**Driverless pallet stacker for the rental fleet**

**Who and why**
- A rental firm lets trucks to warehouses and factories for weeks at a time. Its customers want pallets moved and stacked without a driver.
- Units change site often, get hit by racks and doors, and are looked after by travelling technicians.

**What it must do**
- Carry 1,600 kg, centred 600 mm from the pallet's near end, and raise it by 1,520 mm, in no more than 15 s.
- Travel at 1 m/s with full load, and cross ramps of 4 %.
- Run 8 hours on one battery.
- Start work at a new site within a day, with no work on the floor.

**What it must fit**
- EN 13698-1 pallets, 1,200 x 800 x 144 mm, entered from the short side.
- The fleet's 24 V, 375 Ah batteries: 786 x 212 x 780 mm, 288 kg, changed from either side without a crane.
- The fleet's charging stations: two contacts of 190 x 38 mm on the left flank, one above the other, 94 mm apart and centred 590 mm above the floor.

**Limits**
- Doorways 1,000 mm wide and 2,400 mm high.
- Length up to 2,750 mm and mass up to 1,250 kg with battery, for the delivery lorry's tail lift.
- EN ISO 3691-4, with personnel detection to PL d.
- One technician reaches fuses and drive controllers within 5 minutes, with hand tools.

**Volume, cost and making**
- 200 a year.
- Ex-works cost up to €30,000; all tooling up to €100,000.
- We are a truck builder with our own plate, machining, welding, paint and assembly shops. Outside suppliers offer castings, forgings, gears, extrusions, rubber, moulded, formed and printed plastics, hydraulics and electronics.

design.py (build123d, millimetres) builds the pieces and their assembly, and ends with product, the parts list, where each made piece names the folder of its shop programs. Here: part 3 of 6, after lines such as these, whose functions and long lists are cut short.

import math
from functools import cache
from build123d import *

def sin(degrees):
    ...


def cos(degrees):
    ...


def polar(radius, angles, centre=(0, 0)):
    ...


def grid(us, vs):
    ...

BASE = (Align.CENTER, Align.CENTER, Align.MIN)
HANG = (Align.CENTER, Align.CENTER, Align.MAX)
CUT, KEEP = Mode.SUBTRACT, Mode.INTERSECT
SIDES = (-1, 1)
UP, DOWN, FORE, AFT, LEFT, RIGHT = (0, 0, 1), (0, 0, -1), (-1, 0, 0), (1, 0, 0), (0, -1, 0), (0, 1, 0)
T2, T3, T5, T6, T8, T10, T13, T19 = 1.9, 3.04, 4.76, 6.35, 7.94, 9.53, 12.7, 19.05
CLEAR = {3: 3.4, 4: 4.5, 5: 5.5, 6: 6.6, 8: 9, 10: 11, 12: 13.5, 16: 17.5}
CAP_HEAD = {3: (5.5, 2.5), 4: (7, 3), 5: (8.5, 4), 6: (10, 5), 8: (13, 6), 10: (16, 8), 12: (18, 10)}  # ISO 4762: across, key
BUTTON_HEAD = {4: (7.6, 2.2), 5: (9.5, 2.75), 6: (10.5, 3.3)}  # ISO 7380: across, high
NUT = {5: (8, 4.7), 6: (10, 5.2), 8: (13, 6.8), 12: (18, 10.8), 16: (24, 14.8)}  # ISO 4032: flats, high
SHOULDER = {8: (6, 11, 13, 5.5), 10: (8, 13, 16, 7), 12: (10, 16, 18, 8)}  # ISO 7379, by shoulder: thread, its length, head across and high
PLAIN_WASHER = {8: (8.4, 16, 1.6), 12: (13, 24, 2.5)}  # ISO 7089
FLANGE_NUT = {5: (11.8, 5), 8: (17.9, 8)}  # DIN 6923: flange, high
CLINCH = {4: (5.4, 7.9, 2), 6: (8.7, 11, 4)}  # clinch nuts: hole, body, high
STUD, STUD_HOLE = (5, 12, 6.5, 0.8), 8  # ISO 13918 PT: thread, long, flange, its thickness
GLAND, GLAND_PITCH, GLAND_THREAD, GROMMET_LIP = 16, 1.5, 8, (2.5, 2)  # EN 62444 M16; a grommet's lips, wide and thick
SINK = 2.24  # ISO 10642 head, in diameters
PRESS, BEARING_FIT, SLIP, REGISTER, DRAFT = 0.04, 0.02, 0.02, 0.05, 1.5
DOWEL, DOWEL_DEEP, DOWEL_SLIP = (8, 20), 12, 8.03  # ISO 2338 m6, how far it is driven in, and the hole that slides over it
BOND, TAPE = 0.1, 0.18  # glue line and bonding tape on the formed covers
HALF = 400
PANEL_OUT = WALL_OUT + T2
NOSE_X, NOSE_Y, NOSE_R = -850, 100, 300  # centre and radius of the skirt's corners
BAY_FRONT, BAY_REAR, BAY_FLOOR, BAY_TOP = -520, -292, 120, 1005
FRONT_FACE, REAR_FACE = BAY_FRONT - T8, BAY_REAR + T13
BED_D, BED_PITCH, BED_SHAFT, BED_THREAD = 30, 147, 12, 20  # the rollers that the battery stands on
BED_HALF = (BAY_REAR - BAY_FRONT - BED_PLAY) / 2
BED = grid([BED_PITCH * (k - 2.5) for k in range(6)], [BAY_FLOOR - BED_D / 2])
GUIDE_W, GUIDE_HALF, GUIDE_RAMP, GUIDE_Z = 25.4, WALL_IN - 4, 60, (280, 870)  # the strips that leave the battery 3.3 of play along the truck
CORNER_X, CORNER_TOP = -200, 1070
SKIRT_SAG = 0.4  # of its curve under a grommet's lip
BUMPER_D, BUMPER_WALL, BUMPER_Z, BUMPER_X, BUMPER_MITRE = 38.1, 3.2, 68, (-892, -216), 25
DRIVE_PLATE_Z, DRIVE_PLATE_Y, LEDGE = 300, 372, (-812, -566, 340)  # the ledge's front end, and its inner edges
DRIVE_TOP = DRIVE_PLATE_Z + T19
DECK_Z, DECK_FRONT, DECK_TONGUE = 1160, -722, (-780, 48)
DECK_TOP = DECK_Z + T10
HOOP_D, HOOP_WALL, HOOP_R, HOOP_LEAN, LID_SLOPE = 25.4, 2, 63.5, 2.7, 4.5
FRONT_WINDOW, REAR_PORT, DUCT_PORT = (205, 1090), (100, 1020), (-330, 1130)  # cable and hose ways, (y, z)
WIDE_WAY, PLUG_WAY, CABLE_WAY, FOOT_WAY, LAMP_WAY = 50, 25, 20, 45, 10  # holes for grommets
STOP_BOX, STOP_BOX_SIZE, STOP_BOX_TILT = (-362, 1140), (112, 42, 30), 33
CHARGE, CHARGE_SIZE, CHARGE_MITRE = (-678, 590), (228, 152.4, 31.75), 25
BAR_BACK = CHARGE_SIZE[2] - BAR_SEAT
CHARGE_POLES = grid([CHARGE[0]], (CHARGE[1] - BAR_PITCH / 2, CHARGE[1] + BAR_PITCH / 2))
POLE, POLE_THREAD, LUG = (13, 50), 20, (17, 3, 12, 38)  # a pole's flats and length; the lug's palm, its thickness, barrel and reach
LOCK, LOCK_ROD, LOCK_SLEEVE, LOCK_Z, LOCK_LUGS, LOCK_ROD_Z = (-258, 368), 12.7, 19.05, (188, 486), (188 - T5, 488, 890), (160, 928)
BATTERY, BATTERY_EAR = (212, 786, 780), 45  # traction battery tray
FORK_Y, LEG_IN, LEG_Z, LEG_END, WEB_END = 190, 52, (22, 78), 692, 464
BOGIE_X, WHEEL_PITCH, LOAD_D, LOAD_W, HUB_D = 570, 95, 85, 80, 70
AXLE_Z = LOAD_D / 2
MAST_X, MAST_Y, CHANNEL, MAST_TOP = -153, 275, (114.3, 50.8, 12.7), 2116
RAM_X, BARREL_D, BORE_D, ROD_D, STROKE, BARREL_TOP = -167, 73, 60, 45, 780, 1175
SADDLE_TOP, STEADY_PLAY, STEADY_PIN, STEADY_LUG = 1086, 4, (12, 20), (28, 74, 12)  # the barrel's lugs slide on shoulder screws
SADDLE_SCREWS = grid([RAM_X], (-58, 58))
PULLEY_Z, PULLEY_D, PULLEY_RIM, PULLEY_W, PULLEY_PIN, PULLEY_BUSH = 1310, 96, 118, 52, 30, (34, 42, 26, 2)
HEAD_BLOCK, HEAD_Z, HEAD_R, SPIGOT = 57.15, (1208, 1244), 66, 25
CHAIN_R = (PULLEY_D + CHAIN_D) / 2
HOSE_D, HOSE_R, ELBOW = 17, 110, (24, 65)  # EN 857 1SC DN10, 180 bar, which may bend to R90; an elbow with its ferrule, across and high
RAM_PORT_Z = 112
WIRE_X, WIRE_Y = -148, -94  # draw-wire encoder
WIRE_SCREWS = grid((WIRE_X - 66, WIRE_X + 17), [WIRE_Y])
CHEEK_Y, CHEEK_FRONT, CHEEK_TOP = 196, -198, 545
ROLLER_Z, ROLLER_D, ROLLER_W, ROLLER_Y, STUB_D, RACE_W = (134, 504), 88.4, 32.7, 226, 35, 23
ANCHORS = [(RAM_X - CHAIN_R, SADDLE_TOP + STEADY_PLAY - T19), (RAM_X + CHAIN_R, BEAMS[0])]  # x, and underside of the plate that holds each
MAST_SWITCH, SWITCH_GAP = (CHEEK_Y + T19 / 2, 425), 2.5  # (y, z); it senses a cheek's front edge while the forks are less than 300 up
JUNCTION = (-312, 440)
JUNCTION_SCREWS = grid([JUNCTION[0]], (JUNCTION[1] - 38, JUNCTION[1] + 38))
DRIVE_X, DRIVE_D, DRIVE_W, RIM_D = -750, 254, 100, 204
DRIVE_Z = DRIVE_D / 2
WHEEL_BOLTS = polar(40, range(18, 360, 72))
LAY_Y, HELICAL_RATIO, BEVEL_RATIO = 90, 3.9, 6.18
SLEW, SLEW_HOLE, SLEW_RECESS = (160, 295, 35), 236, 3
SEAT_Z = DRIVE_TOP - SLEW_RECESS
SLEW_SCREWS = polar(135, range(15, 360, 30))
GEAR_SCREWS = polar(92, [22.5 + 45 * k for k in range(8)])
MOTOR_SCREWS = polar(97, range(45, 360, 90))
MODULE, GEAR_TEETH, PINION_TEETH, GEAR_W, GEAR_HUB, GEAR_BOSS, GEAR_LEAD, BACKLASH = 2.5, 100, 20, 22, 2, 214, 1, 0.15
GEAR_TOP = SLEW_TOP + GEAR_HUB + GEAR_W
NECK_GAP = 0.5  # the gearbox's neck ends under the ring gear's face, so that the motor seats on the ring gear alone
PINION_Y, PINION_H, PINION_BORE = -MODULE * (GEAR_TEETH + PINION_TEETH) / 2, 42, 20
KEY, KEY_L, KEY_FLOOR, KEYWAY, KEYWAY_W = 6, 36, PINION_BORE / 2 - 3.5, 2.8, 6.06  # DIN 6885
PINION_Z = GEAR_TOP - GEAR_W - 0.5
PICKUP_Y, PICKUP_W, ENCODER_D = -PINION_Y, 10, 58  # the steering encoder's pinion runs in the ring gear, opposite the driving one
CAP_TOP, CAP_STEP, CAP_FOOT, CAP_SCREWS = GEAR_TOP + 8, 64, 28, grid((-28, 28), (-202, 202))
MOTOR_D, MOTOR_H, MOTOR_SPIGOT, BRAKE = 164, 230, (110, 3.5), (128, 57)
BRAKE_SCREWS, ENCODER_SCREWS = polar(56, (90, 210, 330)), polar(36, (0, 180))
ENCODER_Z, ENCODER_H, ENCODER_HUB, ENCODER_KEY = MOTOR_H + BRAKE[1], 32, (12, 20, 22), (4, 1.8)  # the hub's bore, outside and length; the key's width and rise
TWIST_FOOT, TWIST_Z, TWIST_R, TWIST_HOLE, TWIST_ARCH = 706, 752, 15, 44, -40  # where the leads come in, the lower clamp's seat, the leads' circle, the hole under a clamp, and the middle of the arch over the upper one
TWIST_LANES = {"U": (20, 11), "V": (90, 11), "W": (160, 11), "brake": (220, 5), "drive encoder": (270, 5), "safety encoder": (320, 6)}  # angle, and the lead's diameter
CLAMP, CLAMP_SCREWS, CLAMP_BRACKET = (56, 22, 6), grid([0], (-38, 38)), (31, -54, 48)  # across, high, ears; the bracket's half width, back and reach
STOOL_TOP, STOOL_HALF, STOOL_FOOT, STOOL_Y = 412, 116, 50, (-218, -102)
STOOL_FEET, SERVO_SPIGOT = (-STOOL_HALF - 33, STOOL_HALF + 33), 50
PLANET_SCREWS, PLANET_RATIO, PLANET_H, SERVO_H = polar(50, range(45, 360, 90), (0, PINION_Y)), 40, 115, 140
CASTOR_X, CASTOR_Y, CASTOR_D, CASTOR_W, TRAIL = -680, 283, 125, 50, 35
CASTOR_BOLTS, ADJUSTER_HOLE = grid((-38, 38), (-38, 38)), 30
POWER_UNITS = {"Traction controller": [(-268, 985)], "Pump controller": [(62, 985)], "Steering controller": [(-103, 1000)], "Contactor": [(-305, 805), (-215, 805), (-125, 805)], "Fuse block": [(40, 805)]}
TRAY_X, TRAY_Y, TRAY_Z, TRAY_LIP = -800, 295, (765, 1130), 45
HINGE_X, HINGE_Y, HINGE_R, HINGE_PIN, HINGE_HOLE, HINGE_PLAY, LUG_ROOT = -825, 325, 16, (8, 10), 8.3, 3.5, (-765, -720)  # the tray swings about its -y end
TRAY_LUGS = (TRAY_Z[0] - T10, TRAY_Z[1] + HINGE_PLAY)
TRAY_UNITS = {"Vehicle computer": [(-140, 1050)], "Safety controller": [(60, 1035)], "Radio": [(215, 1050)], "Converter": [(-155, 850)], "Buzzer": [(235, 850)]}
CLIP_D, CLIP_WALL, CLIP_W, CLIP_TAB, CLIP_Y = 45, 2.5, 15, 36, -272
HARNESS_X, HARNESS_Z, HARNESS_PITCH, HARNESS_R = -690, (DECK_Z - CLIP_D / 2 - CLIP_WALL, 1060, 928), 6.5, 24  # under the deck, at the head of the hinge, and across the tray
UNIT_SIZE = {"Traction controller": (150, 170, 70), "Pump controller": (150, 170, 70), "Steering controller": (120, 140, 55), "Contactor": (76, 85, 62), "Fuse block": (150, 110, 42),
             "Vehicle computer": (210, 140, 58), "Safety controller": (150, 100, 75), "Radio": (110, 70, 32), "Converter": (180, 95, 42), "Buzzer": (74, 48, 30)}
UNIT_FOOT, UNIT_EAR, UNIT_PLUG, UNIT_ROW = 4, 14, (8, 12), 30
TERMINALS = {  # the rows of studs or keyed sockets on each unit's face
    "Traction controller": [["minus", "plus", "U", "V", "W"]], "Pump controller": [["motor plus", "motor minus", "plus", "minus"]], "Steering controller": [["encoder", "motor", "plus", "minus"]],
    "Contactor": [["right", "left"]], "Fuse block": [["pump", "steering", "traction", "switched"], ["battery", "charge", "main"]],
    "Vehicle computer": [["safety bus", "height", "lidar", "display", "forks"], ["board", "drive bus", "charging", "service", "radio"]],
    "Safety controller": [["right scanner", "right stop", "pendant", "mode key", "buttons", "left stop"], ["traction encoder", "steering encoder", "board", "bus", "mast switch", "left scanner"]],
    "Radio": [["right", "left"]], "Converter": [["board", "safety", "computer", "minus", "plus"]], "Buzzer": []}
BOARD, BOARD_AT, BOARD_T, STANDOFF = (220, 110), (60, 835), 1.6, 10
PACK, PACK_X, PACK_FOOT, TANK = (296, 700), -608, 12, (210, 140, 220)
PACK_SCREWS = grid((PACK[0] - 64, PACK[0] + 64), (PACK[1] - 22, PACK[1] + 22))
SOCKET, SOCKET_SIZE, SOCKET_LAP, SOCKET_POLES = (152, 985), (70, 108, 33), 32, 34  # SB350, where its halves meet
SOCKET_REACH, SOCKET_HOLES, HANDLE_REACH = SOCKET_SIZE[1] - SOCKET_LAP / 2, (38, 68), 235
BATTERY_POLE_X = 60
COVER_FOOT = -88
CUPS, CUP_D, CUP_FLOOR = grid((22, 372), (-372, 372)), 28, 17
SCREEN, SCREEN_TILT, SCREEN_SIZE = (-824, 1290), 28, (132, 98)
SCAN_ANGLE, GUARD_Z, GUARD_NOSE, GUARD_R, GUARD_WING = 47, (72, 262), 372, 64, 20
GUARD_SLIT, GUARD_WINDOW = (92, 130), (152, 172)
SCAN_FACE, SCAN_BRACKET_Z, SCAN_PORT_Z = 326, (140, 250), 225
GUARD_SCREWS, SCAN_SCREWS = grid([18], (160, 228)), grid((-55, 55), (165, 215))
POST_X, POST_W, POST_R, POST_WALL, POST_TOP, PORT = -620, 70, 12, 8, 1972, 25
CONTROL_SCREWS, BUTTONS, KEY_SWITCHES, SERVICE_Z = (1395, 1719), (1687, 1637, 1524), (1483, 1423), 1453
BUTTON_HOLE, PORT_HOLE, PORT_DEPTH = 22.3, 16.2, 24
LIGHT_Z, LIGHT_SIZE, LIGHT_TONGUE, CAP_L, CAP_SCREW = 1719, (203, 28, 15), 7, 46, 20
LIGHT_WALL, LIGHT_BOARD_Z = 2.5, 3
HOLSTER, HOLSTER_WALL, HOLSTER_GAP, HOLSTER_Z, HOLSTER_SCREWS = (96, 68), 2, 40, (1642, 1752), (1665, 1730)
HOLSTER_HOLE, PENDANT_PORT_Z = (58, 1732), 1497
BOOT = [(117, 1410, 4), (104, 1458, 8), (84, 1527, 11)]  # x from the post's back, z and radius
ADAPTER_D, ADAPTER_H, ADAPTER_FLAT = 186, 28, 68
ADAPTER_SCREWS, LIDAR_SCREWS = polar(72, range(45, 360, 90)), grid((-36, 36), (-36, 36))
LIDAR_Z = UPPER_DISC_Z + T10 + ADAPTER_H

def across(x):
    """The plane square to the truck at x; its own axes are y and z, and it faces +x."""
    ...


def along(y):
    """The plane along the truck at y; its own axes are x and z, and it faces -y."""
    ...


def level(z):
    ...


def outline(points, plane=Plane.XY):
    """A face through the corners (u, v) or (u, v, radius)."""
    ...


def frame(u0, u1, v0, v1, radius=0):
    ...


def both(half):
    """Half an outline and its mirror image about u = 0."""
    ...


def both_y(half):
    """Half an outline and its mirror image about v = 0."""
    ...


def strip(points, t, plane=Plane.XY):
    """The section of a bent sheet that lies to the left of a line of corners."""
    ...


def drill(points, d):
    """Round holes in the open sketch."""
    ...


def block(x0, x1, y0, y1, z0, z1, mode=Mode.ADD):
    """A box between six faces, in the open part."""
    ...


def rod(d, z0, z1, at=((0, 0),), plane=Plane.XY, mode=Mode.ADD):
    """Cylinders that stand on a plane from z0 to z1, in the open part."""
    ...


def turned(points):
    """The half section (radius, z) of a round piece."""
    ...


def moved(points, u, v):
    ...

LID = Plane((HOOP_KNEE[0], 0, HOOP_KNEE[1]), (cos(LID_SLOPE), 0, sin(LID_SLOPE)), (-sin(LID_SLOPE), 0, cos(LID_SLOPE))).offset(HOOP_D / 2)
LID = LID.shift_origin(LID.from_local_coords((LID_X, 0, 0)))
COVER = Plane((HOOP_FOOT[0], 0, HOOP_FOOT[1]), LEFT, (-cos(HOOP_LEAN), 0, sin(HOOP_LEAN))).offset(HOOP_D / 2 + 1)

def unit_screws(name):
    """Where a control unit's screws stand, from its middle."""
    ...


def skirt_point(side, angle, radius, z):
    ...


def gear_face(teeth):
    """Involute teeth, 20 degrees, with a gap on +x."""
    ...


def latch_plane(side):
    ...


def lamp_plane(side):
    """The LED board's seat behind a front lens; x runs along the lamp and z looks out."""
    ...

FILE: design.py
def make_lidar_adapter():
    r = ADAPTER_D / 2
    with BuildPart() as adapter:
        revolve(turned([(20, ADAPTER_H), (r - 8, ADAPTER_H), (r, ADAPTER_H - 8), (r, 0), (61, 0), (61, ADAPTER_H - 10), (20, ADAPTER_H - 10)]), Axis.Z)
        block(-r, -ADAPTER_FLAT, -r, r, 0, ADAPTER_H, CUT)
        rod(6, 0, 15, ADAPTER_SCREWS, mode=CUT)
        rod(CLEAR[5], 0, ADAPTER_H, LIDAR_SCREWS, mode=CUT)
    return adapter.part


# ---- Standard parts. A screw's origin is the face that bears on the work; its shank points down


def socket(key, top, depth):
    with BuildSketch(level(top - depth)) as hexagon:
        RegularPolygon(key / 2, 6, major_radius=False)
    return hexagon.sketch


def shank(d, length):
    return [(d / 2, 0.6 - length), (d / 2 - 0.6, -length), (0, -length)]


@cache
def cap_screw(d, length):
    head, key = CAP_HEAD[d]
    with BuildPart() as screw:
        revolve(turned([(0, d), (0.45 * head, d), (head / 2, 0.9 * d), (head / 2, 0), (d / 2, 0), *shank(d, length)]), Axis.Z)
        extrude(socket(key, d, 0.55 * d), d, mode=CUT)
    return screw.part


@cache
def button_screw(d, length):
    head, high = BUTTON_HEAD[d]
    with BuildPart() as screw:
        revolve(turned([(0, high), (0.22 * head, high), (0.45 * head, 0.4 * high), (head / 2, 0.15 * high), (head / 2, 0), (d / 2, 0), *shank(d, length)]), Axis.Z)
        extrude(socket(0.62 * d, high, 0.6 * high), high, mode=CUT)
    return screw.part


@cache
def sunk_screw(d, length):
    with BuildPart() as screw:
        revolve(turned([(0, 0), (SINK * d / 2, 0), (d / 2, (1 - SINK) * d / 2), *shank(d, length)]), Axis.Z)
        extrude(socket(0.62 * d, 0, 0.4 * d), d, mode=CUT)
    return screw.part


@cache
def set_screw(d, length):
    with BuildPart() as screw:
        revolve(turned([(0, 0), (d / 2, 0), *shank(d, length)]), Axis.Z)
        extrude(socket(d / 2, 0, d / 2), d, mode=CUT)
    return screw.part


@cache
def shoulder_screw(shoulder, length):
    """z = 0 is the end of the shoulder, which seats on the tapped piece."""
    d, long, head, high = SHOULDER[shoulder]
    top = length + high
    with BuildPart() as screw:
        revolve(turned([(0, top), (0.45 * head, top), (head / 2, top - 0.05 * head), (head / 2, length), (shoulder / 2, length), (shoulder / 2, 0), (d / 2, 0), *shank(d, long)]), Axis.Z)
        extrude(socket(shoulder / 2, top, 0.6 * high), high, mode=CUT)
    return screw.part


@cache
def tapping_screw(d, length):
    with BuildPart() as screw:
        revolve(turned([(0, 0.83 * d), (0.62 * d, 0.83 * d), (0.95 * d, 0.45 * d), (0.95 * d, 0), (d / 2, 0), (d / 2, 0.8 * d - length), (0.1 * d, -length), (0, -length)]), Axis.Z)
    return screw.part


def hex_bolt(d, length):
    with BuildPart() as bolt:
        revolve(turned([(0, 0), (d / 2, 0), *shank(d, length)]), Axis.Z)
        extrude(socket(NUT[d][0], 0, 0), 0.66 * d)
    return bolt.part


@cache
def nut(d, high=None):
    with BuildPart() as hexagon:
        extrude(socket(NUT[d][0], 0, 0), high or NUT[d][1])
        rod(d, 0, 2 * d, mode=CUT)
    return hexagon.part


@cache
def ring(bore, outside, high):
    """A bearing ring, shim, washer or standoff."""
    with BuildPart() as part:
        rod(outside, 0, high)
        rod(bore, 0, high, mode=CUT)
    return part.part


def flanged_bush(bore, outside, flange, length, lip):
    """z = 0 is the flange's seat."""
    with BuildPart() as bush:
        revolve(turned([(bore / 2, lip), (flange / 2, lip), (flange / 2, 0), (outside / 2, 0), (outside / 2, lip - length), (bore / 2, lip - length)]), Axis.Z)
    return bush.part


def circlip(groove, lug, back, hole, wide, gap):
    """DIN 471, 1.5 thick, as it sits in its groove."""
    inner, apart = groove / 2, gap / 2 + wide / 2
    with BuildPart() as clip:
        with BuildSketch() as flat:
            with Locations((0, 0.2 * back)):
                Circle(inner + 0.8 * back)
            with Locations(*grid((-apart, apart), [-0.6 * inner])):
                Rectangle(wide, inner + lug, align=HANG[1:])
            Circle(inner + lug, mode=KEEP)
            Circle(inner, mode=CUT)
            Rectangle(gap, inner + 2 * lug, align=HANG[1:], mode=CUT)
            fillet(flat.vertices(), 0.15 * back)
            drill(grid((-apart, apart), [-math.sqrt((inner + lug - hole) ** 2 - apart**2)]), hole)
        extrude(amount=1.5)
    return clip.part


def make_key():
    """DIN 6885 A."""
    with BuildPart() as key:
        with BuildSketch():
            SlotOverall(KEY_L, KEY)
        extrude(amount=KEY)
        chamfer(key.faces().sort_by(Axis.Z)[0].edges() + key.faces().sort_by(Axis.Z)[-1].edges(), 0.3)
    return key.part


def make_dowel():
    d, long = DOWEL
    with BuildPart() as pin:
        rod(d, 0, long)
        chamfer(pin.edges().filter_by(GeomType.CIRCLE), 0.8)
    return pin.part


def make_pole():
    """A hexagon spacer, tapped at both ends."""
    flats, long = POLE
    with BuildPart() as spacer:
        extrude(socket(flats, 0, 0), long)
        for z in (0, long - POLE_THREAD):
            rod(8, z, z + POLE_THREAD, mode=CUT)
    return spacer.part


def make_pole_lug():
    """Its barrel points along +x."""
    palm, thick, barrel, reach = LUG
    with BuildPart() as lug:
        with BuildSketch():
            Circle(palm / 2)
            add(outline(frame(0, reach / 2, -barrel / 2, barrel / 2)))
            drill([(0, 0)], PLAIN_WASHER[8][0])
        extrude(amount=thick)
        rod(barrel, reach / 2 - 4, reach, [(0, barrel / 2 - 1)], Plane.YZ)
    return lug.part


def make_lock_collar():
    with BuildPart() as collar:
        rod(2 * LOCK_ROD, 0, 10)
        rod(LOCK_ROD + 0.05, 0, 10, mode=CUT)
        rod(5, 0, LOCK_ROD, [(0, 5)], Plane.YZ, CUT)
    return collar.part


@cache
def flange_nut(d):
    flange, high = FLANGE_NUT[d]
    with BuildPart() as hexagon:
        extrude(socket(NUT[d][0], 0, 0), high)
        revolve(turned([(0, 0), (flange / 2, 0), (flange / 2, 1), (0, 0.7 * high)]), Axis.Z)
        rod(d, 0, high, mode=CUT)
    return hexagon.part


@cache
def clinch_nut(d):
    hole, body, high = CLINCH[d]
    with BuildPart() as insert:
        revolve(turned([(d / 2, -0.9), (hole / 2, -0.9), (hole / 2, 0), (body / 2, 0), (body / 2, high), (d / 2, high)]), Axis.Z)
    return insert.part


def make_weld_stud():
    d, long, flange, thick = STUD
    with BuildPart() as stud:
        revolve(turned([(0, 0), (flange / 2, 0), (flange / 2, thick), (d / 2, thick), (d / 2, long), (0, long)]), Axis.Z)
    return stud.part


def make_gland():
    """With its seal drawn shut on the cable."""
    with BuildPart() as gland:
        revolve(turned([(0, -GLAND_THREAD), (GLAND / 2, -GLAND_THREAD), (GLAND / 2, 7), (9.4, 7), (9.4, 23, 4), (0, 23)]), Axis.Z)
        for z, high in ((0, 5), (7, 9)):
            extrude(socket(19, z, 0), high)
        rod(7.2, -GLAND_THREAD, 23, mode=CUT)
    return gland.part


def make_gland_nut():
    with BuildPart() as hexagon:
        extrude(socket(22, 0, 0), 5)
        rod(GLAND, 0, 5, mode=CUT)
    return hexagon.part


def make_cable_clamp():
    """Its two halves and the slit rubber insert, which grips each lead by itself, are drawn as one"""
    d, high, ears = CLAMP
    with BuildPart() as clamp:
        with BuildSketch():
            SlotOverall(2 * CLAMP_SCREWS[1][1] + 16, 24, rotation=90)
            drill(CLAMP_SCREWS, CLEAR[4])
        extrude(amount=ears)
        rod(d, 0, high)
        rod(TWIST_HOLE - 0.6, -T3, 0)
        for angle, lead_d in TWIST_LANES.values():
            rod(lead_d, -T3, high, polar(TWIST_R, [angle]), mode=CUT)
    return clamp.part


def make_harness_clip():
    """Its tab lies on z = 0 along +x. Band and rubber lining are drawn as one"""
    r = CLIP_D / 2 + CLIP_WALL
    with BuildPart() as clip:
        extrude(outline(frame(0, CLIP_TAB + 8, -CLIP_W / 2, CLIP_W / 2, 3)), CLIP_WALL)
        rod(2 * r, -CLIP_W / 2, CLIP_W / 2, [(0, r)], along(0))
        rod(CLIP_D, -CLIP_W, CLIP_W, [(0, r)], along(0), CUT)
        rod(CLEAR[6], 0, CLIP_WALL, [(CLIP_TAB, 0)], mode=CUT)
    return clip.part


@cache
def grommet(wide, high, panel):
    """For a round hole or a slot in a panel that lies from z = 0 up."""
    lip, thick = GROMMET_LIP if wide > LAMP_WAY else (1.5, 1.5)
    with BuildPart() as rubber:
        for grow, z0, z1, mode in ((0, 0, panel, Mode.ADD), (lip, -thick, 0, Mode.ADD), (lip, panel, panel + thick, Mode.ADD), (-lip, -thick, panel + thick, CUT)):
            with BuildSketch(level(z0)):
                if wide == high:
                    Circle(wide / 2 + grow)
                else:
                    SlotOverall(max(wide, high) + 2 * grow, min(wide, high) + 2 * grow, rotation=90 * (high > wide))
            extrude(amount=z1 - z0, mode=mode)
    return rubber.part


def make_hoop_plug():
    """Its four ribs are 2 larger than the bore, and are drawn as they lie bent in it"""
    bore = HOOP_D - 2 * HOOP_WALL
    with BuildPart() as plug:
        revolve(turned([(0, 4), (HOOP_D / 2, 4, 1.6), (HOOP_D / 2, 0), (bore / 2 - 1.2, 0), (bore / 2 - 1.2, -13), (bore / 2 - 2.8, -13), (bore / 2 - 2.8, 0), (0, 0)]), Axis.Z)
        with Locations(*[(0, 0, -2.8 * k) for k in range(1, 5)]):
            add(ring(bore - 4, bore, 0.9))
    return plug.part

# ---- Bought drive unit, about the steering axis


def make_gearbox_housing():
    axle = Plane((0, 0, DRIVE_Z), z_dir=RIGHT)
    with BuildPart() as case:
        rod(SLEW[0] - REGISTER, SEAT_Z, GEAR_TOP - NECK_GAP)
        chamfer(case.edges().group_by(Axis.Z)[-1], 1)
        rod(216, 260, SEAT_Z)
        rod(164, 260, 296, [(0, LAY_Y)])
        extrude(outline([(-60, 262), (-82, DRIVE_Z), (82, DRIVE_Z), (60, 262)], along(150)), 94)
        rod(164, 56, 150, plane=axle)
        rod(22, 150, 156, [(0, -50)], axle)  # oil level plug
        rod(148, 268, 290, [(0, LAY_Y)], mode=CUT)
        rod(37, 269.8, GEAR_TOP, mode=CUT)
        rod(25.2, 170, 294, [(0, LAY_Y)], mode=CUT)
        rod(32, 170, 204, [(0, LAY_Y)], mode=CUT)
        rod(150, 84, 124, plane=axle, mode=CUT)
        rod(72, 62, 146, plane=axle, mode=CUT)
        rod(36, 56, 62, plane=axle, mode=CUT)
        rod(MOTOR_SPIGOT[0], GEAR_TOP - MOTOR_SPIGOT[1] - 0.5, GEAR_TOP, mode=CUT)  # IEC 60072 register, which centres the motor
        rod(10, SEAT_Z - 24, SEAT_Z, GEAR_SCREWS, mode=CUT)
    return case.part


def keyed_bore(d, z0, z1, mode, key=(KEY, KEYWAY)):
    """A shaft end with its key, or the bore that takes it, in the open part."""
    rod(d, z0, z1, mode=mode)
    block(0, d / 2 + key[1], -key[0] / 2, key[0] / 2, z0, z1, mode)


def make_gearbox_input():
    with BuildPart() as pinion:
        rod(2 * LAY_Y / (1 + HELICAL_RATIO), 270, 340)
        keyed_bore(24, 300, 340, CUT)
    return pinion.part


def make_lay_shaft():
    """Helical wheel and bevel pinion."""
    wheel = LAY_Y * HELICAL_RATIO / (1 + HELICAL_RATIO) - 0.2
    with BuildPart() as shaft:
        revolve(turned([(0, 293.8), (12.5, 293.8), (12.5, 288), (wheel, 288), (wheel, 270), (12.5, 270), (12.5, 199), (14, 199), (10, 176), (0, 176)]), Axis.Z)
    return shaft.part


def make_wheel_shaft():
    """Wheel flange, shaft and crown wheel; z runs along the axle."""
    with BuildPart() as shaft:
        revolve(turned([(0, 18), (22.4, 18), (22.4, 30), (55, 30), (55, 55), (17.5, 55), (17.5, 81), (24, 81), (24, 108), (49, 108), (49, 100.8), (72, 104.6), (72, 120), (24, 120), (24, 127), (17.5, 127), (17.5, 145), (0, 145)]), Axis.Z)
        rod(12, 30, 55, WHEEL_BOLTS, mode=CUT)
    return shaft.part


def make_drive_rim():
    r, half = RIM_D / 2, DRIVE_W / 2
    with BuildPart() as rim:
        revolve(turned([(22.5, 16), (r - 14, 16, 10), (r - 10, -half), (r, -half), (r, half), (r - 10, half), (r - 14, 30, 6), (22.5, 30)]), Axis.Z)
        rod(CLEAR[12], 16, 30, WHEEL_BOLTS, mode=CUT)
    return rim.part


def make_drive_tyre():
    with BuildPart() as tyre:
        revolve(turned(both_y([(RIM_D / 2, DRIVE_W / 2), (DRIVE_D / 2, DRIVE_W / 2 - 4, 6)])), Axis.Z)
    return tyre.part


def make_slew_outer():
    r = (SLEW[1] - REGISTER) / 2
    with BuildPart() as race:
        revolve(turned([(114, 0), (r - 0.5, 0), (r, 0.5), (r, SLEW[2] - 1), (114, SLEW[2] - 1), (114, 24), (120, 17.5), (114, 11)]), Axis.Z)
        rod(CLEAR[10], 0, SLEW[2], SLEW_SCREWS, mode=CUT)
        rod(17.5, 23, SLEW[2], SLEW_SCREWS, mode=CUT)
    return race.part


def make_slew_inner():
    """With its row of balls as one ridge"""
    with BuildPart() as race:
        revolve(turned([(SLEW[0] / 2, 0), (113.9, 0), (113.9, 11), (119.9, 17.5), (113.9, 24), (113.9, SLEW[2]), (SLEW[0] / 2, SLEW[2])]), Axis.Z)
        rod(CLEAR[10], 0, SLEW[2], GEAR_SCREWS, mode=CUT)
    return race.part


def make_motor_stator():
    with BuildPart() as motor:
        rod(MOTOR_SPIGOT[0] - REGISTER, -MOTOR_SPIGOT[1], 0)
        chamfer(motor.edges().group_by(Axis.Z)[0], 0.5)
        rod(MOTOR_D, 0, MOTOR_H)
        with Locations((0, 0, 35)), PolarLocations(MOTOR_D / 2, 36):
            Box(12, 6, MOTOR_H - 90, align=BASE, mode=CUT)  # cooling ribs
        with PolarLocations(90, 4, 45):
            Box(36, 26, 12, align=BASE)
        block(-40, 40, 60, 112, MOTOR_H - 52, MOTOR_H - 4)  # terminal box
        rod(10, MOTOR_H - 4, MOTOR_H + 8, grid((-26, 0, 26), [98]))
        rod(CLEAR[10], 0, 12, MOTOR_SCREWS, mode=CUT)
        rod(30.1, -MOTOR_SPIGOT[1], MOTOR_H, mode=CUT)
        rod(96, 30, MOTOR_H - 30, mode=CUT)
        rod(6, MOTOR_H - 18, MOTOR_H, BRAKE_SCREWS, mode=CUT)
    return motor.part


def make_motor_rotor():
    with BuildPart() as rotor:
        rod(30, 340 - GEAR_TOP, MOTOR_H)
        rod(95, 30.2, MOTOR_H - 30.2)
        keyed_bore(24, 302 - GEAR_TOP, 0, Mode.ADD)
        keyed_bore(20, MOTOR_H, MOTOR_H + 30, Mode.ADD)
        keyed_bore(ENCODER_HUB[0], MOTOR_H, ENCODER_Z + ENCODER_HUB[2], Mode.ADD, ENCODER_KEY)
    return rotor.part


def make_brake_body():
    with BuildPart() as brake:
        rod(BRAKE[0], 0, BRAKE[1])
        chamfer(brake.edges().group_by(Axis.Z)[-1], 2)
        rod(38, 0, BRAKE[1], mode=CUT)
        rod(97, 9, 18.2, mode=CUT)
        rod(6.4, 0, BRAKE[1], BRAKE_SCREWS, mode=CUT)
        rod(4, BRAKE[1] - 10, BRAKE[1], ENCODER_SCREWS, mode=CUT)
    return brake.part


def make_brake_disc():
    with BuildPart() as disc:
        rod(34, 0, 29)
        rod(96, 9.1, 18.1)
        keyed_bore(20, 0, 29, CUT)
    return disc.part


def make_encoder():
    with BuildPart() as encoder:
        with BuildSketch():
            SlotOverall(84, 26)
        extrude(amount=3)
        rod(ENCODER_D, 0, ENCODER_H)
        rod(ENCODER_HUB[1] - 3, 0, 2, mode=CUT)
        rod(ENCODER_HUB[1] + 0.2, 1.8, ENCODER_HUB[2] + 0.2, mode=CUT)
        rod(CLEAR[4], 0, 3, ENCODER_SCREWS, mode=CUT)
    return encoder.part


def make_encoder_hub():
    """The traction encoder's hollow shaft; it is keyed to the motor's, and can't slip."""
    bore, outside, long = ENCODER_HUB
    with BuildPart() as hub:
        rod(outside, 2, long)
        keyed_bore(bore, 0, long, CUT, ENCODER_KEY)
    return hub.part


def make_steering_encoder():
    """z = 0 is its flange's seat on the gear guard."""
    with BuildPart() as encoder:
        with BuildSketch():
            SlotOverall(84, 26)
        extrude(amount=3)
        rod(ENCODER_D - 0.3, -T2, 62)
        rod(14, 62, 72)  # socket
        rod(10.1, -T2, 24, mode=CUT)
        rod(CLEAR[4], 0, 3, ENCODER_SCREWS, mode=CUT)
    return encoder.part


def make_encoder_pinion():
    """With the encoder's shaft. Its two halves are sprung against each other, and are drawn as one"""
    low = GEAR_TOP - (GEAR_W + PICKUP_W) / 2 - CAP_TOP
    with BuildPart() as pinion:
        extrude(level(low) * gear_face(PINION_TEETH), PICKUP_W, dir=UP)
        rod(24, low, -T2 - 0.2)
        rod(10, low, 23.8)
    return pinion.part


def make_servo_case():
    """Planetary gearbox below, servo motor and its encoder above."""
    top, spigot = PLANET_H + SERVO_H, (SERVO_SPIGOT - REGISTER) / 2
    with BuildPart() as case:
        revolve(turned([(12.55, -5), (spigot - 0.5, -5), (spigot, -4.5), (spigot, 0), (57.5, 0), (57.5, 10), (40, 10), (40, PLANET_H - 3), (37, PLANET_H), (40, PLANET_H + 3), (40, top - 30), (36, top - 30), (36, top, 4), (0, top),
                        (0, top - 34), (22.2, top - 34), (22.2, PLANET_H + 10), (9.6, PLANET_H + 10), (9.6, 100), (33, 100), (33, 25), (12.55, 25)]), Axis.Z)
        block(-22, 22, -58, -30, top - 66, top - 36)  # sockets
        rod(CLEAR[6], 0, 10, moved(PLANET_SCREWS, 0, -PINION_Y), mode=CUT)
    return case.part


def make_servo_rotor():
    with BuildPart() as rotor:
        rod(19, 62, PLANET_H + 12)
        rod(44, PLANET_H + 10.2, PLANET_H + SERVO_H - 34.2)
    return rotor.part


def make_servo_output():
    """Planet carrier and keyed shaft."""
    end = PINION_Z - STOOL_TOP
    with BuildPart() as shaft:
        revolve(turned([(0, end), (PINION_BORE / 2 - 0.5, end), ((PINION_BORE - SLIP) / 2, end + 0.5), ((PINION_BORE - SLIP) / 2, end + PINION_H), (12.5, end + PINION_H), (12.5, 25.2), (32, 25.2), (32, 99.8), (10, 99.8), (10, 61), (0, 61)]), Axis.Z)
        with BuildSketch(across(KEY_FLOOR)), Locations((0, end + PINION_H / 2)):
            SlotOverall(KEY_L, KEY, rotation=90)
        extrude(amount=KEY, mode=CUT)
    return shaft.part


def make_castor_mount():
    with BuildPart() as mount:
        extrude(outline(frame(-52, 52, -52, 52, 10), level(DRIVE_PLATE_Z - 16)), 16)
        rod(76, 158, DRIVE_PLATE_Z - 16)
        rod(16, DRIVE_PLATE_Z, DRIVE_TOP + 4)
        extrude(socket(NUT[16][0], DRIVE_TOP + 4, 0), 10)
        rod(30.1, 158, 200, mode=CUT)
        rod(60, 200, DRIVE_PLATE_Z - 20, mode=CUT)
        rod(12, DRIVE_PLATE_Z - 16, DRIVE_PLATE_Z, CASTOR_BOLTS, mode=CUT)
    return mount.part


def make_castor_fork():
    half, axle = CASTOR_W / 2 + 1, CASTOR_D / 2
    with BuildPart() as fork:
        extrude(outline([(-36, 146), (-36, 125), (TRAIL - 14, axle - 18, 12), (TRAIL + 24, axle - 18, 12), (TRAIL + 12, 146)], along(0)), half + 6, both=True)
        block(-40, 80, -half, half, 0, 136, CUT)
        rod(84, 146, 157.8)
        rod(30, 146, 201)
        rod(56, 200.2, 212)
        rod(20, -half, half, [(TRAIL, axle)], along(0))
    return fork.part


def make_castor_wheel():
    with BuildPart() as wheel:
        revolve(turned(both_y([(10.05, CASTOR_W / 2 + 0.7), (22, CASTOR_W / 2 + 0.7), (26, 14), (44, 14), (48, CASTOR_W / 2), (CASTOR_D / 2, CASTOR_W / 2, 5)])), Axis.Z)
    return wheel.part


# ---- Bought parts of the lift


def elbow(x, port, y, z):
    """A G3/8 elbow that leaves a port along y and points up, with the hose's ferrule, in the open part."""
    rod(ELBOW[0] - 4, min(port, y), max(port, y), [(x, -z)], Plane((0, 0, 0), AFT, RIGHT))
    rod(ELBOW[0], z - ELBOW[0] / 2, z + ELBOW[1], [(x, y)])


def make_cylinder_barrel():
    """Stands on its seat alone. The chain's dead end is anchored to a lug on it, so that the mast takes none of the chain's pull."""
    gland, (wide, reach, thick), lugs, anchor = BARREL_TOP - 50, STEADY_LUG, SADDLE_TOP + STEADY_PLAY, ANCHORS[0][1]
    with BuildPart() as barrel:
        revolve(turned([(0, 61), (14, 61), (15, 62), (15, LEG_Z[1]), (BARREL_D / 2, LEG_Z[1]), (BARREL_D / 2, BARREL_TOP - 3), (BARREL_D / 2 - 3, BARREL_TOP), (0, BARREL_TOP)]), Axis.Z)
        extrude(outline(frame(-wide / 2, wide / 2, -reach, reach, 8), level(lugs)), thick)
        extrude(outline(both_y([(0, BARREL_D / 2 - 1), (-CHAIN_R - 20, 22, 16)]), level(anchor)), T19)
        revolve(turned([(ROD_D / 2 + 0.05, BARREL_TOP), (ROD_D / 2 + 0.05, gland), (BORE_D / 2, gland), (BORE_D / 2, gland - STROKE - 50), (25, gland - STROKE - 50), (25, 100), (0, 100), (0, BARREL_TOP)]), Axis.Z, mode=CUT)
        block(-14, 14, 30, 72, RAM_PORT_Z - 16, RAM_PORT_Z + 16)  # hose-burst valve
        elbow(0, 72, REAR_PORT[0], RAM_PORT_Z)
        rod(STEADY_PIN[0] + 0.5, lugs, lugs + thick, moved(SADDLE_SCREWS, -RAM_X, 0), mode=CUT)
        rod(CLEAR[16], anchor, anchor + T19, [(-CHAIN_R, 0)], mode=CUT)
    return barrel.part


def make_cylinder_rod():
    piston = BARREL_TOP - 100 - STROKE
    with BuildPart() as ram:
        rod(BORE_D - 0.1, piston, piston + 50)
        rod(ROD_D, piston, HEAD_Z[0])
        rod(SPIGOT - 0.05, HEAD_Z[0], HEAD_Z[1] - 3)
    return ram.part


def make_chain_anchor():
    """z = 0 is the underside of the plate that holds it."""
    with BuildPart() as anchor:
        rod(16, -26, 46)
        extrude(outline([(-10, 45), (10, 45), (10, 90, 8), (-10, 90, 8)], along(0)), 17, both=True)
        rod(8, -19, 19, [(0, 79)], along(0))
    return anchor.part


def make_mast_roller():
    with BuildPart() as roller:
        revolve(turned([(27.05, 0), (ROLLER_D / 2, 0, 2), (ROLLER_D / 2, ROLLER_W, 5), (27.05, ROLLER_W), (27.05, 14.5), (30, RACE_W / 2), (27.05, 8.5)]), Axis.Z)
    return roller.part


def make_roller_race():
    with BuildPart() as race:
        revolve(turned([(STUB_D / 2, 0), (27, 0), (27, 8.5), (29.9, RACE_W / 2), (27, 14.5), (27, RACE_W), (STUB_D / 2, RACE_W)]), Axis.Z)
    return race.part


def make_power_pack():
    """Pump motor above, valve block in the middle, tank below. The tank is filled from its top with 5 L, of which the ram takes 2.2."""
    (y, z), (long, wide, high) = PACK, TANK
    rear, lid = FRONT_FACE - 8, z - 80
    with BuildPart() as pack:
        with Locations((PACK_X, y, z + 35)):
            add(revolve(turned([(0, 0), (50, 0), (50, 14), (57, 14), (57, 190), (52, 190), (52, 215, 8), (0, 215)]), Axis.Z, mode=Mode.PRIVATE))
        rod(100, lid, z - 35, [(PACK_X, y)])
        extrude(outline(frame(rear - long, rear, y - wide / 2, y + wide / 2, 16), level(lid - high)), high)
        block(PACK_X - 58, FRONT_FACE, y - 52, y + 52, z - 35, z + 35)
        block(FRONT_FACE - PACK_FOOT, FRONT_FACE, y - 75, y + 75, z - 35, z + 35)
        rod(12, z + 250, z + 265, grid([PACK_X], (y - 24, y + 24)))  # terminals
        rod(36, lid, lid + 30, [(rear - long + 28, y - 38)])  # filler and breather
        rod(36, PACK_X - 108, PACK_X - 58, [(y + 20, z)], Plane.YZ)
        rod(22, PACK_X - 80, PACK_X - 58, [(y - 28, z)], Plane.YZ)
        elbow(PACK_X, y - 52, FRONT_WINDOW[0], z)
        rod(CLEAR[8], -PACK_FOOT, 0, PACK_SCREWS, across(FRONT_FACE), CUT)
    return pack.part


def make_draw_wire():
    with BuildPart() as encoder:
        block(-73, 24, -24, 24, 0, 4)
        extrude(outline([(-56, 4), (8, 4), (8, 68, 12), (-56, 68, 28)], along(0)), 24, both=True)
        rod(10, 56, 76)
        rod(CLEAR[5], 0, 4, moved(WIRE_SCREWS, -WIRE_X, -WIRE_Y), mode=CUT)
    return encoder.part


# ---- Bought electrics


def make_bed_shaft():
    """Tapped at both ends; z = 0 is its middle."""
    half, r = BED_HALF, BED_SHAFT / 2
    with BuildPart() as shaft:
        revolve(turned(both_y([(0, half - BED_THREAD), (4, half - BED_THREAD), (4, half), (r + 3, half), (r + 3, half - 4), (r, half - 4)])), Axis.Z)
    return shaft.part


def make_bed_roller():
    """The tube with a bearing in each end."""
    half, bore = BED_HALF - 4.2, BED_SHAFT / 2 + 0.05
    with BuildPart() as roller:
        revolve(turned(both_y([(BED_D / 2 - 2, half - 12), (bore, half - 12), (bore, half), (BED_D / 2 - 1, half), (BED_D / 2, half - 1)])), Axis.Z)
    return roller.part


def make_battery_tray():
    long, wide, high = BATTERY
    with BuildPart() as tray:
        Box(long, wide, high, align=BASE)
        block(4 - long / 2, long / 2 - 4, 4 - wide / 2, wide / 2 - 4, 4, high, CUT)
        for y in (4 - wide / 2, wide / 2):
            extrude(outline(both([(long / 2, high + 2), (long / 2 - 28, high + BATTERY_EAR)]), along(y)), 4)
            block(-long / 2, long / 2, y - 3, y - 1, high, high + 2)
        rod(28, -wide, wide, [(0, high + 22)], along(0), CUT)
    return tray.part


def battery_pole(k):
    """The middle of a cell's top."""
    return (k - 5.5) * (BATTERY[1] - 10) / 12


def make_battery_cells():
    """Twelve cells with their plugs and links."""
    long, wide, high = BATTERY
    with BuildPart() as cells:
        block(4 - long / 2, long / 2 - 4, 4 - wide / 2, wide / 2 - 4, 4, high - 30)
        rod(30, high - 30, high - 12, [(0, battery_pole(k)) for k in range(12)])
        rod(24, high - 30, high - 8, [(BATTERY_POLE_X, battery_pole(k)) for k in (0, 11)])
        for k in range(11):
            x = -BATTERY_POLE_X * (-1) ** k
            block(x - 11, x + 11, battery_pole(k) - 11, battery_pole(k + 1) + 11, high - 30, high - 14)
    return cells.part


def connector_tongue(mode):
    """Where the halves of the battery's connector overlap, in the open part."""
    wide, _, thick = SOCKET_SIZE
    block(4 - wide / 2, wide / 2 - 4, -SOCKET_LAP / 2, SOCKET_LAP / 2, 3, thick - 3, mode)
    block(8 - wide / 2, wide / 2 - 8, SOCKET_LAP / 2 - 8, SOCKET_LAP / 2, 1.5, thick - 1.5, mode)  # the sprung contacts ride over each other's humps and hold it


def make_battery_socket():
    wide, _, thick = SOCKET_SIZE
    with BuildPart() as body:
        block(-wide / 2, wide / 2, -SOCKET_LAP / 2, SOCKET_REACH, 0, thick)
        connector_tongue(CUT)
        rod(CLEAR[6], 0, thick, grid([0], SOCKET_HOLES), mode=CUT)
    return body.part


def make_battery_plug():
    """The truck's isolator. Its handle stands in the right-hand opening of the bay, over the battery, and one pull outward parts it."""
    wide, _, thick = SOCKET_SIZE
    with BuildPart() as plug:
        block(-wide / 2, wide / 2, -SOCKET_REACH, -SOCKET_LAP / 2, 1, thick)
        connector_tongue(Mode.ADD)
        block(-6, 6, 40 - HANDLE_REACH, -SOCKET_REACH, thick - 11, thick)
        with BuildSketch(across(-6)):
            add(outline(frame(-HANDLE_REACH, 58 - HANDLE_REACH, thick - 11, thick + 105, 14)))
            add(outline(frame(12 - HANDLE_REACH, 47 - HANDLE_REACH, thick, thick + 94, 6)), mode=CUT)
        extrude(amount=12)
    return plug.part


def unit_terminals(name):
    """Where each stud or socket stands on a unit's face."""
    wide, high, _ = UNIT_SIZE[name]
    span = wide - 2 * UNIT_EAR - 22
    return {word: (span * (k / (len(row) - 1) - 0.5), high / 2 - 18 - UNIT_ROW * r) for r, row in enumerate(TERMINALS[name]) for k, word in enumerate(row)}


def control_unit(name):
    """A housing with a screw flange at each side."""
    wide, high, deep = UNIT_SIZE[name]
    ribs = high - 26 - UNIT_ROW * len(TERMINALS[name])
    with BuildPart() as unit:
        extrude(outline(frame(-wide / 2, wide / 2, -high / 2, high / 2, 4)), UNIT_FOOT)
        extrude(outline(frame(UNIT_EAR - wide / 2, wide / 2 - UNIT_EAR, -high / 2, high / 2, 8)), deep - 10)
        rod(14, 0, deep, unit_terminals(name).values() or [(0, 0)])
        block(-12, 12, -high / 2 - UNIT_PLUG[0], 0, UNIT_PLUG[1] - 7, UNIT_PLUG[1] + 7)  # keyed socket for supply and signals
        if ribs > 30:
            with Locations((0, 8 + (ribs - high) / 2, deep - 10)), GridLocations(12, 0, int((wide - 50) / 12), 1):
                Box(6, ribs, 10, mode=CUT)
        rod(CLEAR[5 if name in POWER_UNITS else 4], 0, UNIT_FOOT, unit_screws(name), mode=CUT)
    return unit.part


def make_junction_box():
    with BuildPart() as box:
        extrude(outline(frame(-24, 24, -30, 30, 5)), 27)
        block(-10, 10, -46, 46, 0, 3)
        rod(CLEAR[5], 0, 3, moved(JUNCTION_SCREWS, -JUNCTION[0], -JUNCTION[1]), mode=CUT)
    return box.part


def make_barrel_sensor():
    """M12 x 1; its eye is at z = 0."""
    with BuildPart() as sensor:
        rod(12, -36, 0)
        rod(9, -46, -36)
    return sensor.part


def make_scanner_body():
    with BuildPart() as scanner:
        extrude(outline(both_y([(SCAN_FACE, 44), (GUARD_NOSE + 46, 44, 40)]), level(GUARD_SLIT[1] + 2)), 112)
        block(SCAN_FACE, SCAN_FACE + 6, -64, 64, 154, 226)
        rod(CLEAR[5], 0, 6, SCAN_SCREWS, across(SCAN_FACE), CUT)
    return scanner.part


def make_scanner_hood():
    with BuildPart() as hood:
        revolve(turned([(0, GUARD_SLIT[1] + 2), (44, GUARD_SLIT[1] + 2), (36, GUARD_SLIT[0] - 4), (36, GUARD_SLIT[0] - 12, 4), (0, GUARD_SLIT[0] - 12)]), Axis.Z)
    return hood.part


def make_lidar_base():
    with BuildPart() as base:
        extrude(outline(frame(-52, 52, -51, 51, 22)), 20)
        with Locations(*[(x, y, 4) for x, y in grid((-52, 52), range(-27, 28, 9))]):  # cooling ribs
            Box(5, 4, 16, align=BASE, mode=CUT)
        rod(5, 0, 14, LIDAR_SCREWS, mode=CUT)
    return base.part


def make_lidar_housing():
    with BuildPart() as housing:
        loft([outline(frame(-w, w, -w, w, r), level(z)) for z, w, r in ((20, 51, 22), (42, 50, 22), (44, 46, 22), (64, 44, 26), (70, 36, 30))], ruled=True)
        rod(4, -52, -48, grid((-4, 4), [27]), Plane.YZ)  # status lamps
    return housing.part


def make_lidar_window():
    with BuildPart() as window:
        revolve(turned([(0, 70), (32, 70), (29, 126), (0, 126)]), Axis.Z)
    return window.part


def make_lidar_cap():
    with BuildPart() as cap:
        revolve(turned([(0, 126), (36, 126), (42, 131), (42, 134), (30, 137), (0, 138)]), Axis.Z)
    return cap.part


def make_display():
    """z = 0 is the face of its flange, which is bonded behind the pod's window."""
    wide, high = SCREEN_SIZE[0] / 2, SCREEN_SIZE[1] / 2
    with BuildPart() as display:
        block(-wide - 6, wide + 6, -high - 4, high + 6, -3, 0)
        block(-wide - 2, wide + 2, -high - 2, high + 2, -20, 0)
        block(0.5 - wide, wide - 0.5, 0.5 - high, high - 0.5, 0, 2.5)
    return display.part


def make_antenna():
    with BuildPart() as antenna:
        revolve(turned([(0, -16), (6, -16), (6, 0), (18, 0), (12, 76, 4), (0, 76)]), Axis.Z)
    return antenna.part


def make_button_collar():
    with BuildPart() as collar:
        revolve(turned([(0, -13), (11, -13), (11, 0), (19, 0), (19, 2), (14.75, 2), (14.75, 11, 1), (0, 11)]), Axis.Z)
        block(-1.4, 1.4, 10, 12.7, 0.2 - T2, 0)  # key
    return collar.part


def button_head(d, rise):
    with BuildPart() as head:
        revolve(turned([(0, 11), (9, 11), (9, rise - 16), (d / 2, rise - 16), (d / 2, rise, 4), (0, rise)]), Axis.Z)
    return head.part


def make_reset_head():
    with BuildPart() as head:
        revolve(turned([(0, 11), (11, 11), (11, 16, 2), (0, 16)]), Axis.Z)
    return head.part


def make_contact_block():
    """With the ring that screws onto the button's collar."""
    with BuildPart() as contacts:
        rod(29, -14, -T2)
        block(-14.5, 14.5, -17, 17, -45, -14)
        rod(22, -13.5, 0, mode=CUT)
    return contacts.part


def make_service_socket():
    """With its dust cap."""
    with BuildPart() as port:
        revolve(turned([(0, -PORT_DEPTH), (8, -PORT_DEPTH), (8, 0), (13, 0), (13, 3), (10, 3), (10, 6), (11.5, 6), (11.5, 15, 2), (4, 15), (4, 19), (0, 19)]), Axis.Z)
    return port.part


def key_blade():
    """Its notch is where the tumblers hold it."""
    return outline([(-4, 18), (-4, -10), (4, -10), (4, -6), (2, -4), (4, -2), (4, 18)], Plane.YZ)


def make_key_switch():
    with BuildPart() as switch:
        revolve(turned([(0, -PORT_DEPTH), (8, -PORT_DEPTH), (8, 0), (13, 0), (13, 3), (10, 3), (10, 9, 1), (0, 9)]), Axis.Z)
        block(-0.8, 0.8, 7, 9.2, 0.2 - T2, 0)  # keeps it from turning
        extrude(key_blade(), 1, both=True, mode=CUT)
    return switch.part


def make_switch_key():
    with BuildPart() as key:
        with BuildSketch(Plane.YZ):
            with Locations((0, 25)):
                Circle(10)
            drill([(0, 30)], 4)
        extrude(amount=1, both=True)
        extrude(key_blade(), 1, both=True)
    return key.part


def make_stop_box():
    long, wide, high = STOP_BOX_SIZE
    with BuildPart() as box:
        Box(long, wide, high, align=BASE)
        chamfer(box.faces().sort_by(Axis.Z)[-1].edges(), 4)
        rod(5, 0, 13, grid((-40, 40), [0]), mode=CUT)
    return box.part


def make_pendant():
    """Hand control with a pistol grip, hanging by its cap in the holster."""
    deep, wide = HOLSTER
    (low, high), gap = HOLSTER_Z, HOLSTER_WALL + 0.6
    with BuildPart() as pendant:
        extrude(outline(frame(6, deep - gap, gap - wide / 2, wide / 2 - gap, 6), level(low + 6)), high - low - 6)
        extrude(outline(frame(20, deep, -wide / 2, wide / 2, 6), level(high)), 6)
        loft([outline(frame(x - a, x + a, -b, b, 10), level(z)) for x, z, a, b in ((84, 1527, 14, 13), (56, low + 8, 20, 17))], ruled=True)
        extrude(strip([(20, low + 10), (22, 1560, 22), (76, 1534)], 5, along(0)), 5, both=True)
    return pendant.part


def make_pendant_knob():
    """The speed knob and the loop that guards it."""
    top = HOLSTER_Z[1] + 6
    with BuildPart() as knob:
        extrude(strip([(28, top), (28, top + 62, 12), (82, top + 40, 12), (82, top)], -6, along(0)), 3, both=True)
        block(28, 82, -3, 3, top, top + 3)
        rod(30, top, top + 30, [(55, 0)])
    return knob.part


def make_pendant_trigger():
    with BuildPart() as trigger:
        extrude(outline([(23, 1614), (11, 1610, 3), (12, 1574, 3), (23, 1578)], along(0)), 7, both=True)
        add(make_pendant(), mode=CUT)
    return trigger.part


def make_pendant_boot():
    """A ribbed bend guard."""
    outer, core = [[Face(Wire.make_circle(r * share, Plane((x, 0, z)))) for x, z, r in BOOT] for share in (1, 0.7)]
    with BuildPart() as boot:
        loft(outer, ruled=True)
        with Locations(*[(BOOT[1][0], 0, BOOT[0][1] + 22 + 10 * k) for k in range(7)]):
            Box(60, 30, 4, mode=CUT)
        loft(core, ruled=True)
    return boot.part


# ---- Places


def seats(way, at, points):
    """Places that face one way along an axis, on the plane at which that coordinate is `at`."""
    k = [abs(v) for v in way].index(1)
    return [Plane((*p[:k], at, *p[k:]), z_dir=way).location for p in points]


def flanks(y, points, facing=1):
    """Places at -y and +y that face outward, or inward."""
    return [seat for side in SIDES for seat in seats((0, side * facing, 0), side * y, points)]


def pair(y, t, middle=0):
    """The places of a plate on each side, y to y + t from the middle."""
    return [along(middle - y).location, along(middle + y + t).location]


def handed(z, t):
    """The places of a level plate, z to z + t, that is drawn for +y and turned over for -y."""
    return [Location((0, 0, z + t), (180, 0, 0)), Pos(0, 0, z)]


def facing_fore(x, y, z):
    return Plane((x, y, z), LEFT, FORE).location


def unit_places(name):
    return [facing_fore(HEAT_FACE if name in POWER_UNITS else TRAY_X, *at) for at in (POWER_UNITS | TRAY_UNITS)[name]]


def cover_rest(side):
    up = COVER.y_dir
    edge, foot = skirt_point(side, 22, NOSE_R - T6, 0), COVER.from_local_coords((0, COVER_FOOT - T5 - BOND, 0))
    way = Vector(cos(22), -side * sin(22), 0)
    return Plane(edge + Vector(0, 0, (foot - edge).dot(up) / up.Z), way - up * way.dot(up), up).location


HEAT_FACE, CONTROL_FACE = FRONT_FACE - T10, POST_X - POST_W / 2 - T2
FORKS = [side * FORK_Y for side in SIDES]
LOAD_WHEELS = [Location((BOGIE_X + k * WHEEL_PITCH / 2, y, AXLE_Z), (90, 0, 0)) for y in FORKS for k in SIDES]
WHEEL_ENDS = [wheel * Rot(turn, 0, 0) for wheel in LOAD_WHEELS for turn in (0, 180)]
PIVOTS = [Plane((BOGIE_X, y, AXLE_Z), z_dir=(0, side, 0)).location for y in FORKS for side in SIDES]
ROLLERS = flanks(ROLLER_Y, grid([MAST_X], ROLLER_Z))
PULLEY = Location((RAM_X, 0, PULLEY_Z), (90, 0, 0))
DRIVE, DRIVE_AXLE = Pos(DRIVE_X, 0, 0), Location((DRIVE_X, 0, DRIVE_Z), (-90, 0, 0))
MOTOR, SERVO = DRIVE * Pos(0, 0, GEAR_TOP), DRIVE * Pos(0, PINION_Y, STOOL_TOP)
PINION_TURN = Rot(0, 0, 90 + 180 / PINION_TEETH)  # a tooth faces the ring gear's gap
BUMPERS = [Location((sum(BUMPER_X) / 2, side * (HALF + BUMPER_D / 2), BUMPER_Z), (0, 0, 90 + side * 90)) for side in SIDES]
BUMPER_ENDS = [tube * Plane((end * (BUMPER_X[1] - BUMPER_X[0]) / 2, 0, 0), (end * sin(BUMPER_MITRE), cos(BUMPER_MITRE), 0), (end * cos(BUMPER_MITRE), -sin(BUMPER_MITRE), 0)).location
               for tube in BUMPERS for end in SIDES]
PINION, PICKUP = DRIVE * Pos(0, PINION_Y, PINION_Z) * PINION_TURN, DRIVE * Pos(0, PICKUP_Y, CAP_TOP)
BED_PLACES = seats(AFT, BAY_FRONT + BED_HALF, BED)
GUIDES = [Plane((x, 0, z), RIGHT, way).location for x, way in ((BAY_FRONT, AFT), (BAY_REAR, FORE)) for z in GUIDE_Z]
CASTORS = [Pos(CASTOR_X, side * CASTOR_Y, 0) for side in SIDES]
SCANNERS = [Location((NOSE_X, side * NOSE_Y, 0), (0, 0, 180 - side * SCAN_ANGLE)) for side in SIDES]
LOCKS = [Pos(LOCK[0], -LOCK[1], LOCK_Z[0]), Location((LOCK[0], LOCK[1], LOCK_Z[1]), (180, 0, 0))]
STOP_BOXES = [Plane((STOP_BOX[0], side * PANEL_OUT, STOP_BOX[1]), (cos(STOP_BOX_TILT), 0, sin(STOP_BOX_TILT)), (0, side, 0)).location for side in SIDES]
CHARGER = along(-PANEL_OUT).location * Pos(*CHARGE)
BAR_TOP = BAR_BACK + T8
CUP_PLACES = [LID.location * Pos(x, y) * Rot(0, 0, 0 if y > 0 else 180) for x, y in CUPS]
POST, LIDAR, HOLSTER_AT = Pos(POST_X, 0, 0), Pos(POST_X, 0, LIDAR_Z), Pos(POST_X + POST_W / 2, 0, 0)
POST_LIGHTS = [Plane((POST_X, side * POST_W / 2, LIGHT_Z), UP, (0, side, 0)).location for side in SIDES]
GLANDS = [*seats(FORE, BAY_REAR, [DUCT_PORT]), *seats(FORE, CORNER_X, [DUCT_PORT]), *seats(AFT, POST_X + POST_W / 2, [(0, PENDANT_PORT_Z)])]
SCAN_PORTS = [place * seats(AFT, NOSE_R - T6 - SKIRT_SAG, [(0, SCAN_PORT_Z)])[0] for place in SCANNERS]
POLE_LUGS = [Plane((x, POLE[1] - PANEL_OUT - BAR_BACK, z), AFT, RIGHT).location for x, z in CHARGE_POLES]
LENS_CAPS = [light * Rot(0, 0, turn) * Pos(LIGHT_SIZE[0] / 2, 0) for light in POST_LIGHTS for turn in (0, 180)]
LED_BOARDS = [*[light * Pos(0, 0, LIGHT_BOARD_Z) for light in POST_LIGHTS], *[lamp_plane(side).location * Pos(0, 0, -BOARD_T) for side in SIDES]]
LATCHES = [latch_plane(side).location * Rot(0, 0, 90 + side * 90) for side in SIDES]
BUTTON_PLACES = [facing_fore(CONTROL_FACE, 0, z) for z in BUTTONS]
OUTPUT_BOARD = facing_fore(TRAY_X + T3 - STANDOFF, *BOARD_AT)

TRAY_PINS = seats(UP, TRAY_Z[0], [(HINGE_X, -HINGE_Y)]) + seats(DOWN, TRAY_LUGS[1], grid([HINGE_X], (-HINGE_Y, HINGE_Y)))
CLIPS = [Plane((HARNESS_X, CLIP_Y, DECK_Z), AFT, DOWN).location, Plane((TRAY_X, CLIP_Y, HARNESS_Z[2]), UP, FORE).location]
CLAMPS = [DRIVE * Pos(0, 0, z) for z in (TWIST_Z, DECK_TOP)]
MAST_EYE = seats(AFT, CHEEK_FRONT - SWITCH_GAP, [MAST_SWITCH])[0]
BATTERY_AT, SOCKET_AT = Pos((BAY_FRONT + BAY_REAR) / 2, 0, BAY_FLOOR), across(BAY_FRONT).location * Pos(*SOCKET) * Rot(0, 0, 90)


# ---- Words of the parts list

S235, S355, SHEET, C45, ALLOY = "mild steel S235", "structural steel S355", "steel DC01", "steel C45", "alloy steel 42CrMo4"
AL_PLATE, AL_SHEET, AL_PROFILE = "aluminium 6061-T6", "aluminium 5052-H32", "aluminium 6063-T6"
BLACK, GREY, DARK, WHITE, RED = "#1c1c1e paint", "#b4b5b7 paint", "#3c3d40 paint", "#ececec paint", "#d0121a paint"
MADE = {
    (S355, BLACK): ["Front bulkhead", "Rear bulkhead", "Battery floor", "Drive ledge", "Drive plate", "Deck", "Leg bar", "Leg web", "Leg nose", "Leg pad", "Cylinder seat", "Bogie plate", "Steering stool",
                    "Upright", "Mast foot", "Mast tie", "Upper tie", "Top tie", "Saddle", "Top plate", "Head block", "Head cheek"],
    (S235, BLACK): ["Side wall", "Skirt", "Nose plate", "Cable duct", "Lock lug", "Lid lug", "Latch lug", "Tray lug", "Cover rest", "Scanner bracket", "Guard shell", "Guard plate", "Chain guard", "Battery guide", "Switch tab"],
    (S235, DARK): ["Hoop", "Bumper", "Bumper cap", "Tip skid"],
    (S235, RED): ["Retainer", "Lock sleeve"],
    (S235, "zinc steel"): ["Lock rod", "Tray", "Clamp bracket"],
    (SHEET, "zinc steel"): ["Gear guard"],
    (S355, GREY): ["Carriage plate", "Cheek", "Lower beam", "Upper beam", "Roller stub", "Fork", "Fork tip", "Doubler", "Heel plate", "Shank", "Tip holder"],
    ("phosphor bronze", "bronze"): ["Side pad"],
    (C45, "blackened steel"): ["Wheel hub", "Axle", "Trunnion", "Pulley"],
    (ALLOY, "blackened steel"): ["Ring gear", "Pinion"],
    (ALLOY, "chrome"): ["Pulley pin"],
    (SHEET, WHITE): ["Left white panel", "Right white panel"],
    (SHEET, BLACK): ["Left black panel", "Right black panel"],
    (AL_PLATE, "aluminium"): ["Heat plate", "Post foot"],
    (AL_PLATE, BLACK): ["Lower disc", "Upper disc", "Lidar adapter"],
    (AL_SHEET, DARK): ["Control panel"],
    (AL_PROFILE, GREY): ["Post", "Holster"],
    ("copper", "copper"): ["Charge bar"],
    ("phenolic laminate", "#55565a plastic"): ["Charge block", "Pole bush"],
    ("TPU", "#e0a030 plastic"): ["Load tyre"],
    ("rubber EPDM", "black rubber"): ["Latch pad", "Lid buffer"],
    ("ABS", "#ececec plastic"): ["Front cover"],
    ("ABS", "#202022 plastic"): ["Top cover", "Grille"],
    ("ABS", "#9a9b9e plastic"): ["Trim band", "Display pod"],
    ("PA12", "#202022 plastic"): ["Screw cup"],
    ("PA12", "#b4b5b7 plastic"): ["Lens cap"],
    ("PA12", "#ececec plastic"): ["Latch plate"],
    ("TPU", "#c01018 plastic"): ["Tip housing"],
    ("resin", "#f4ee10 plastic"): ["Left lens", "Right lens"],
    ("PC", "#f4ee10 plastic"): ["Post lens"],
    ("FR4", "green plastic"): ["Output board", "LED board"],
}
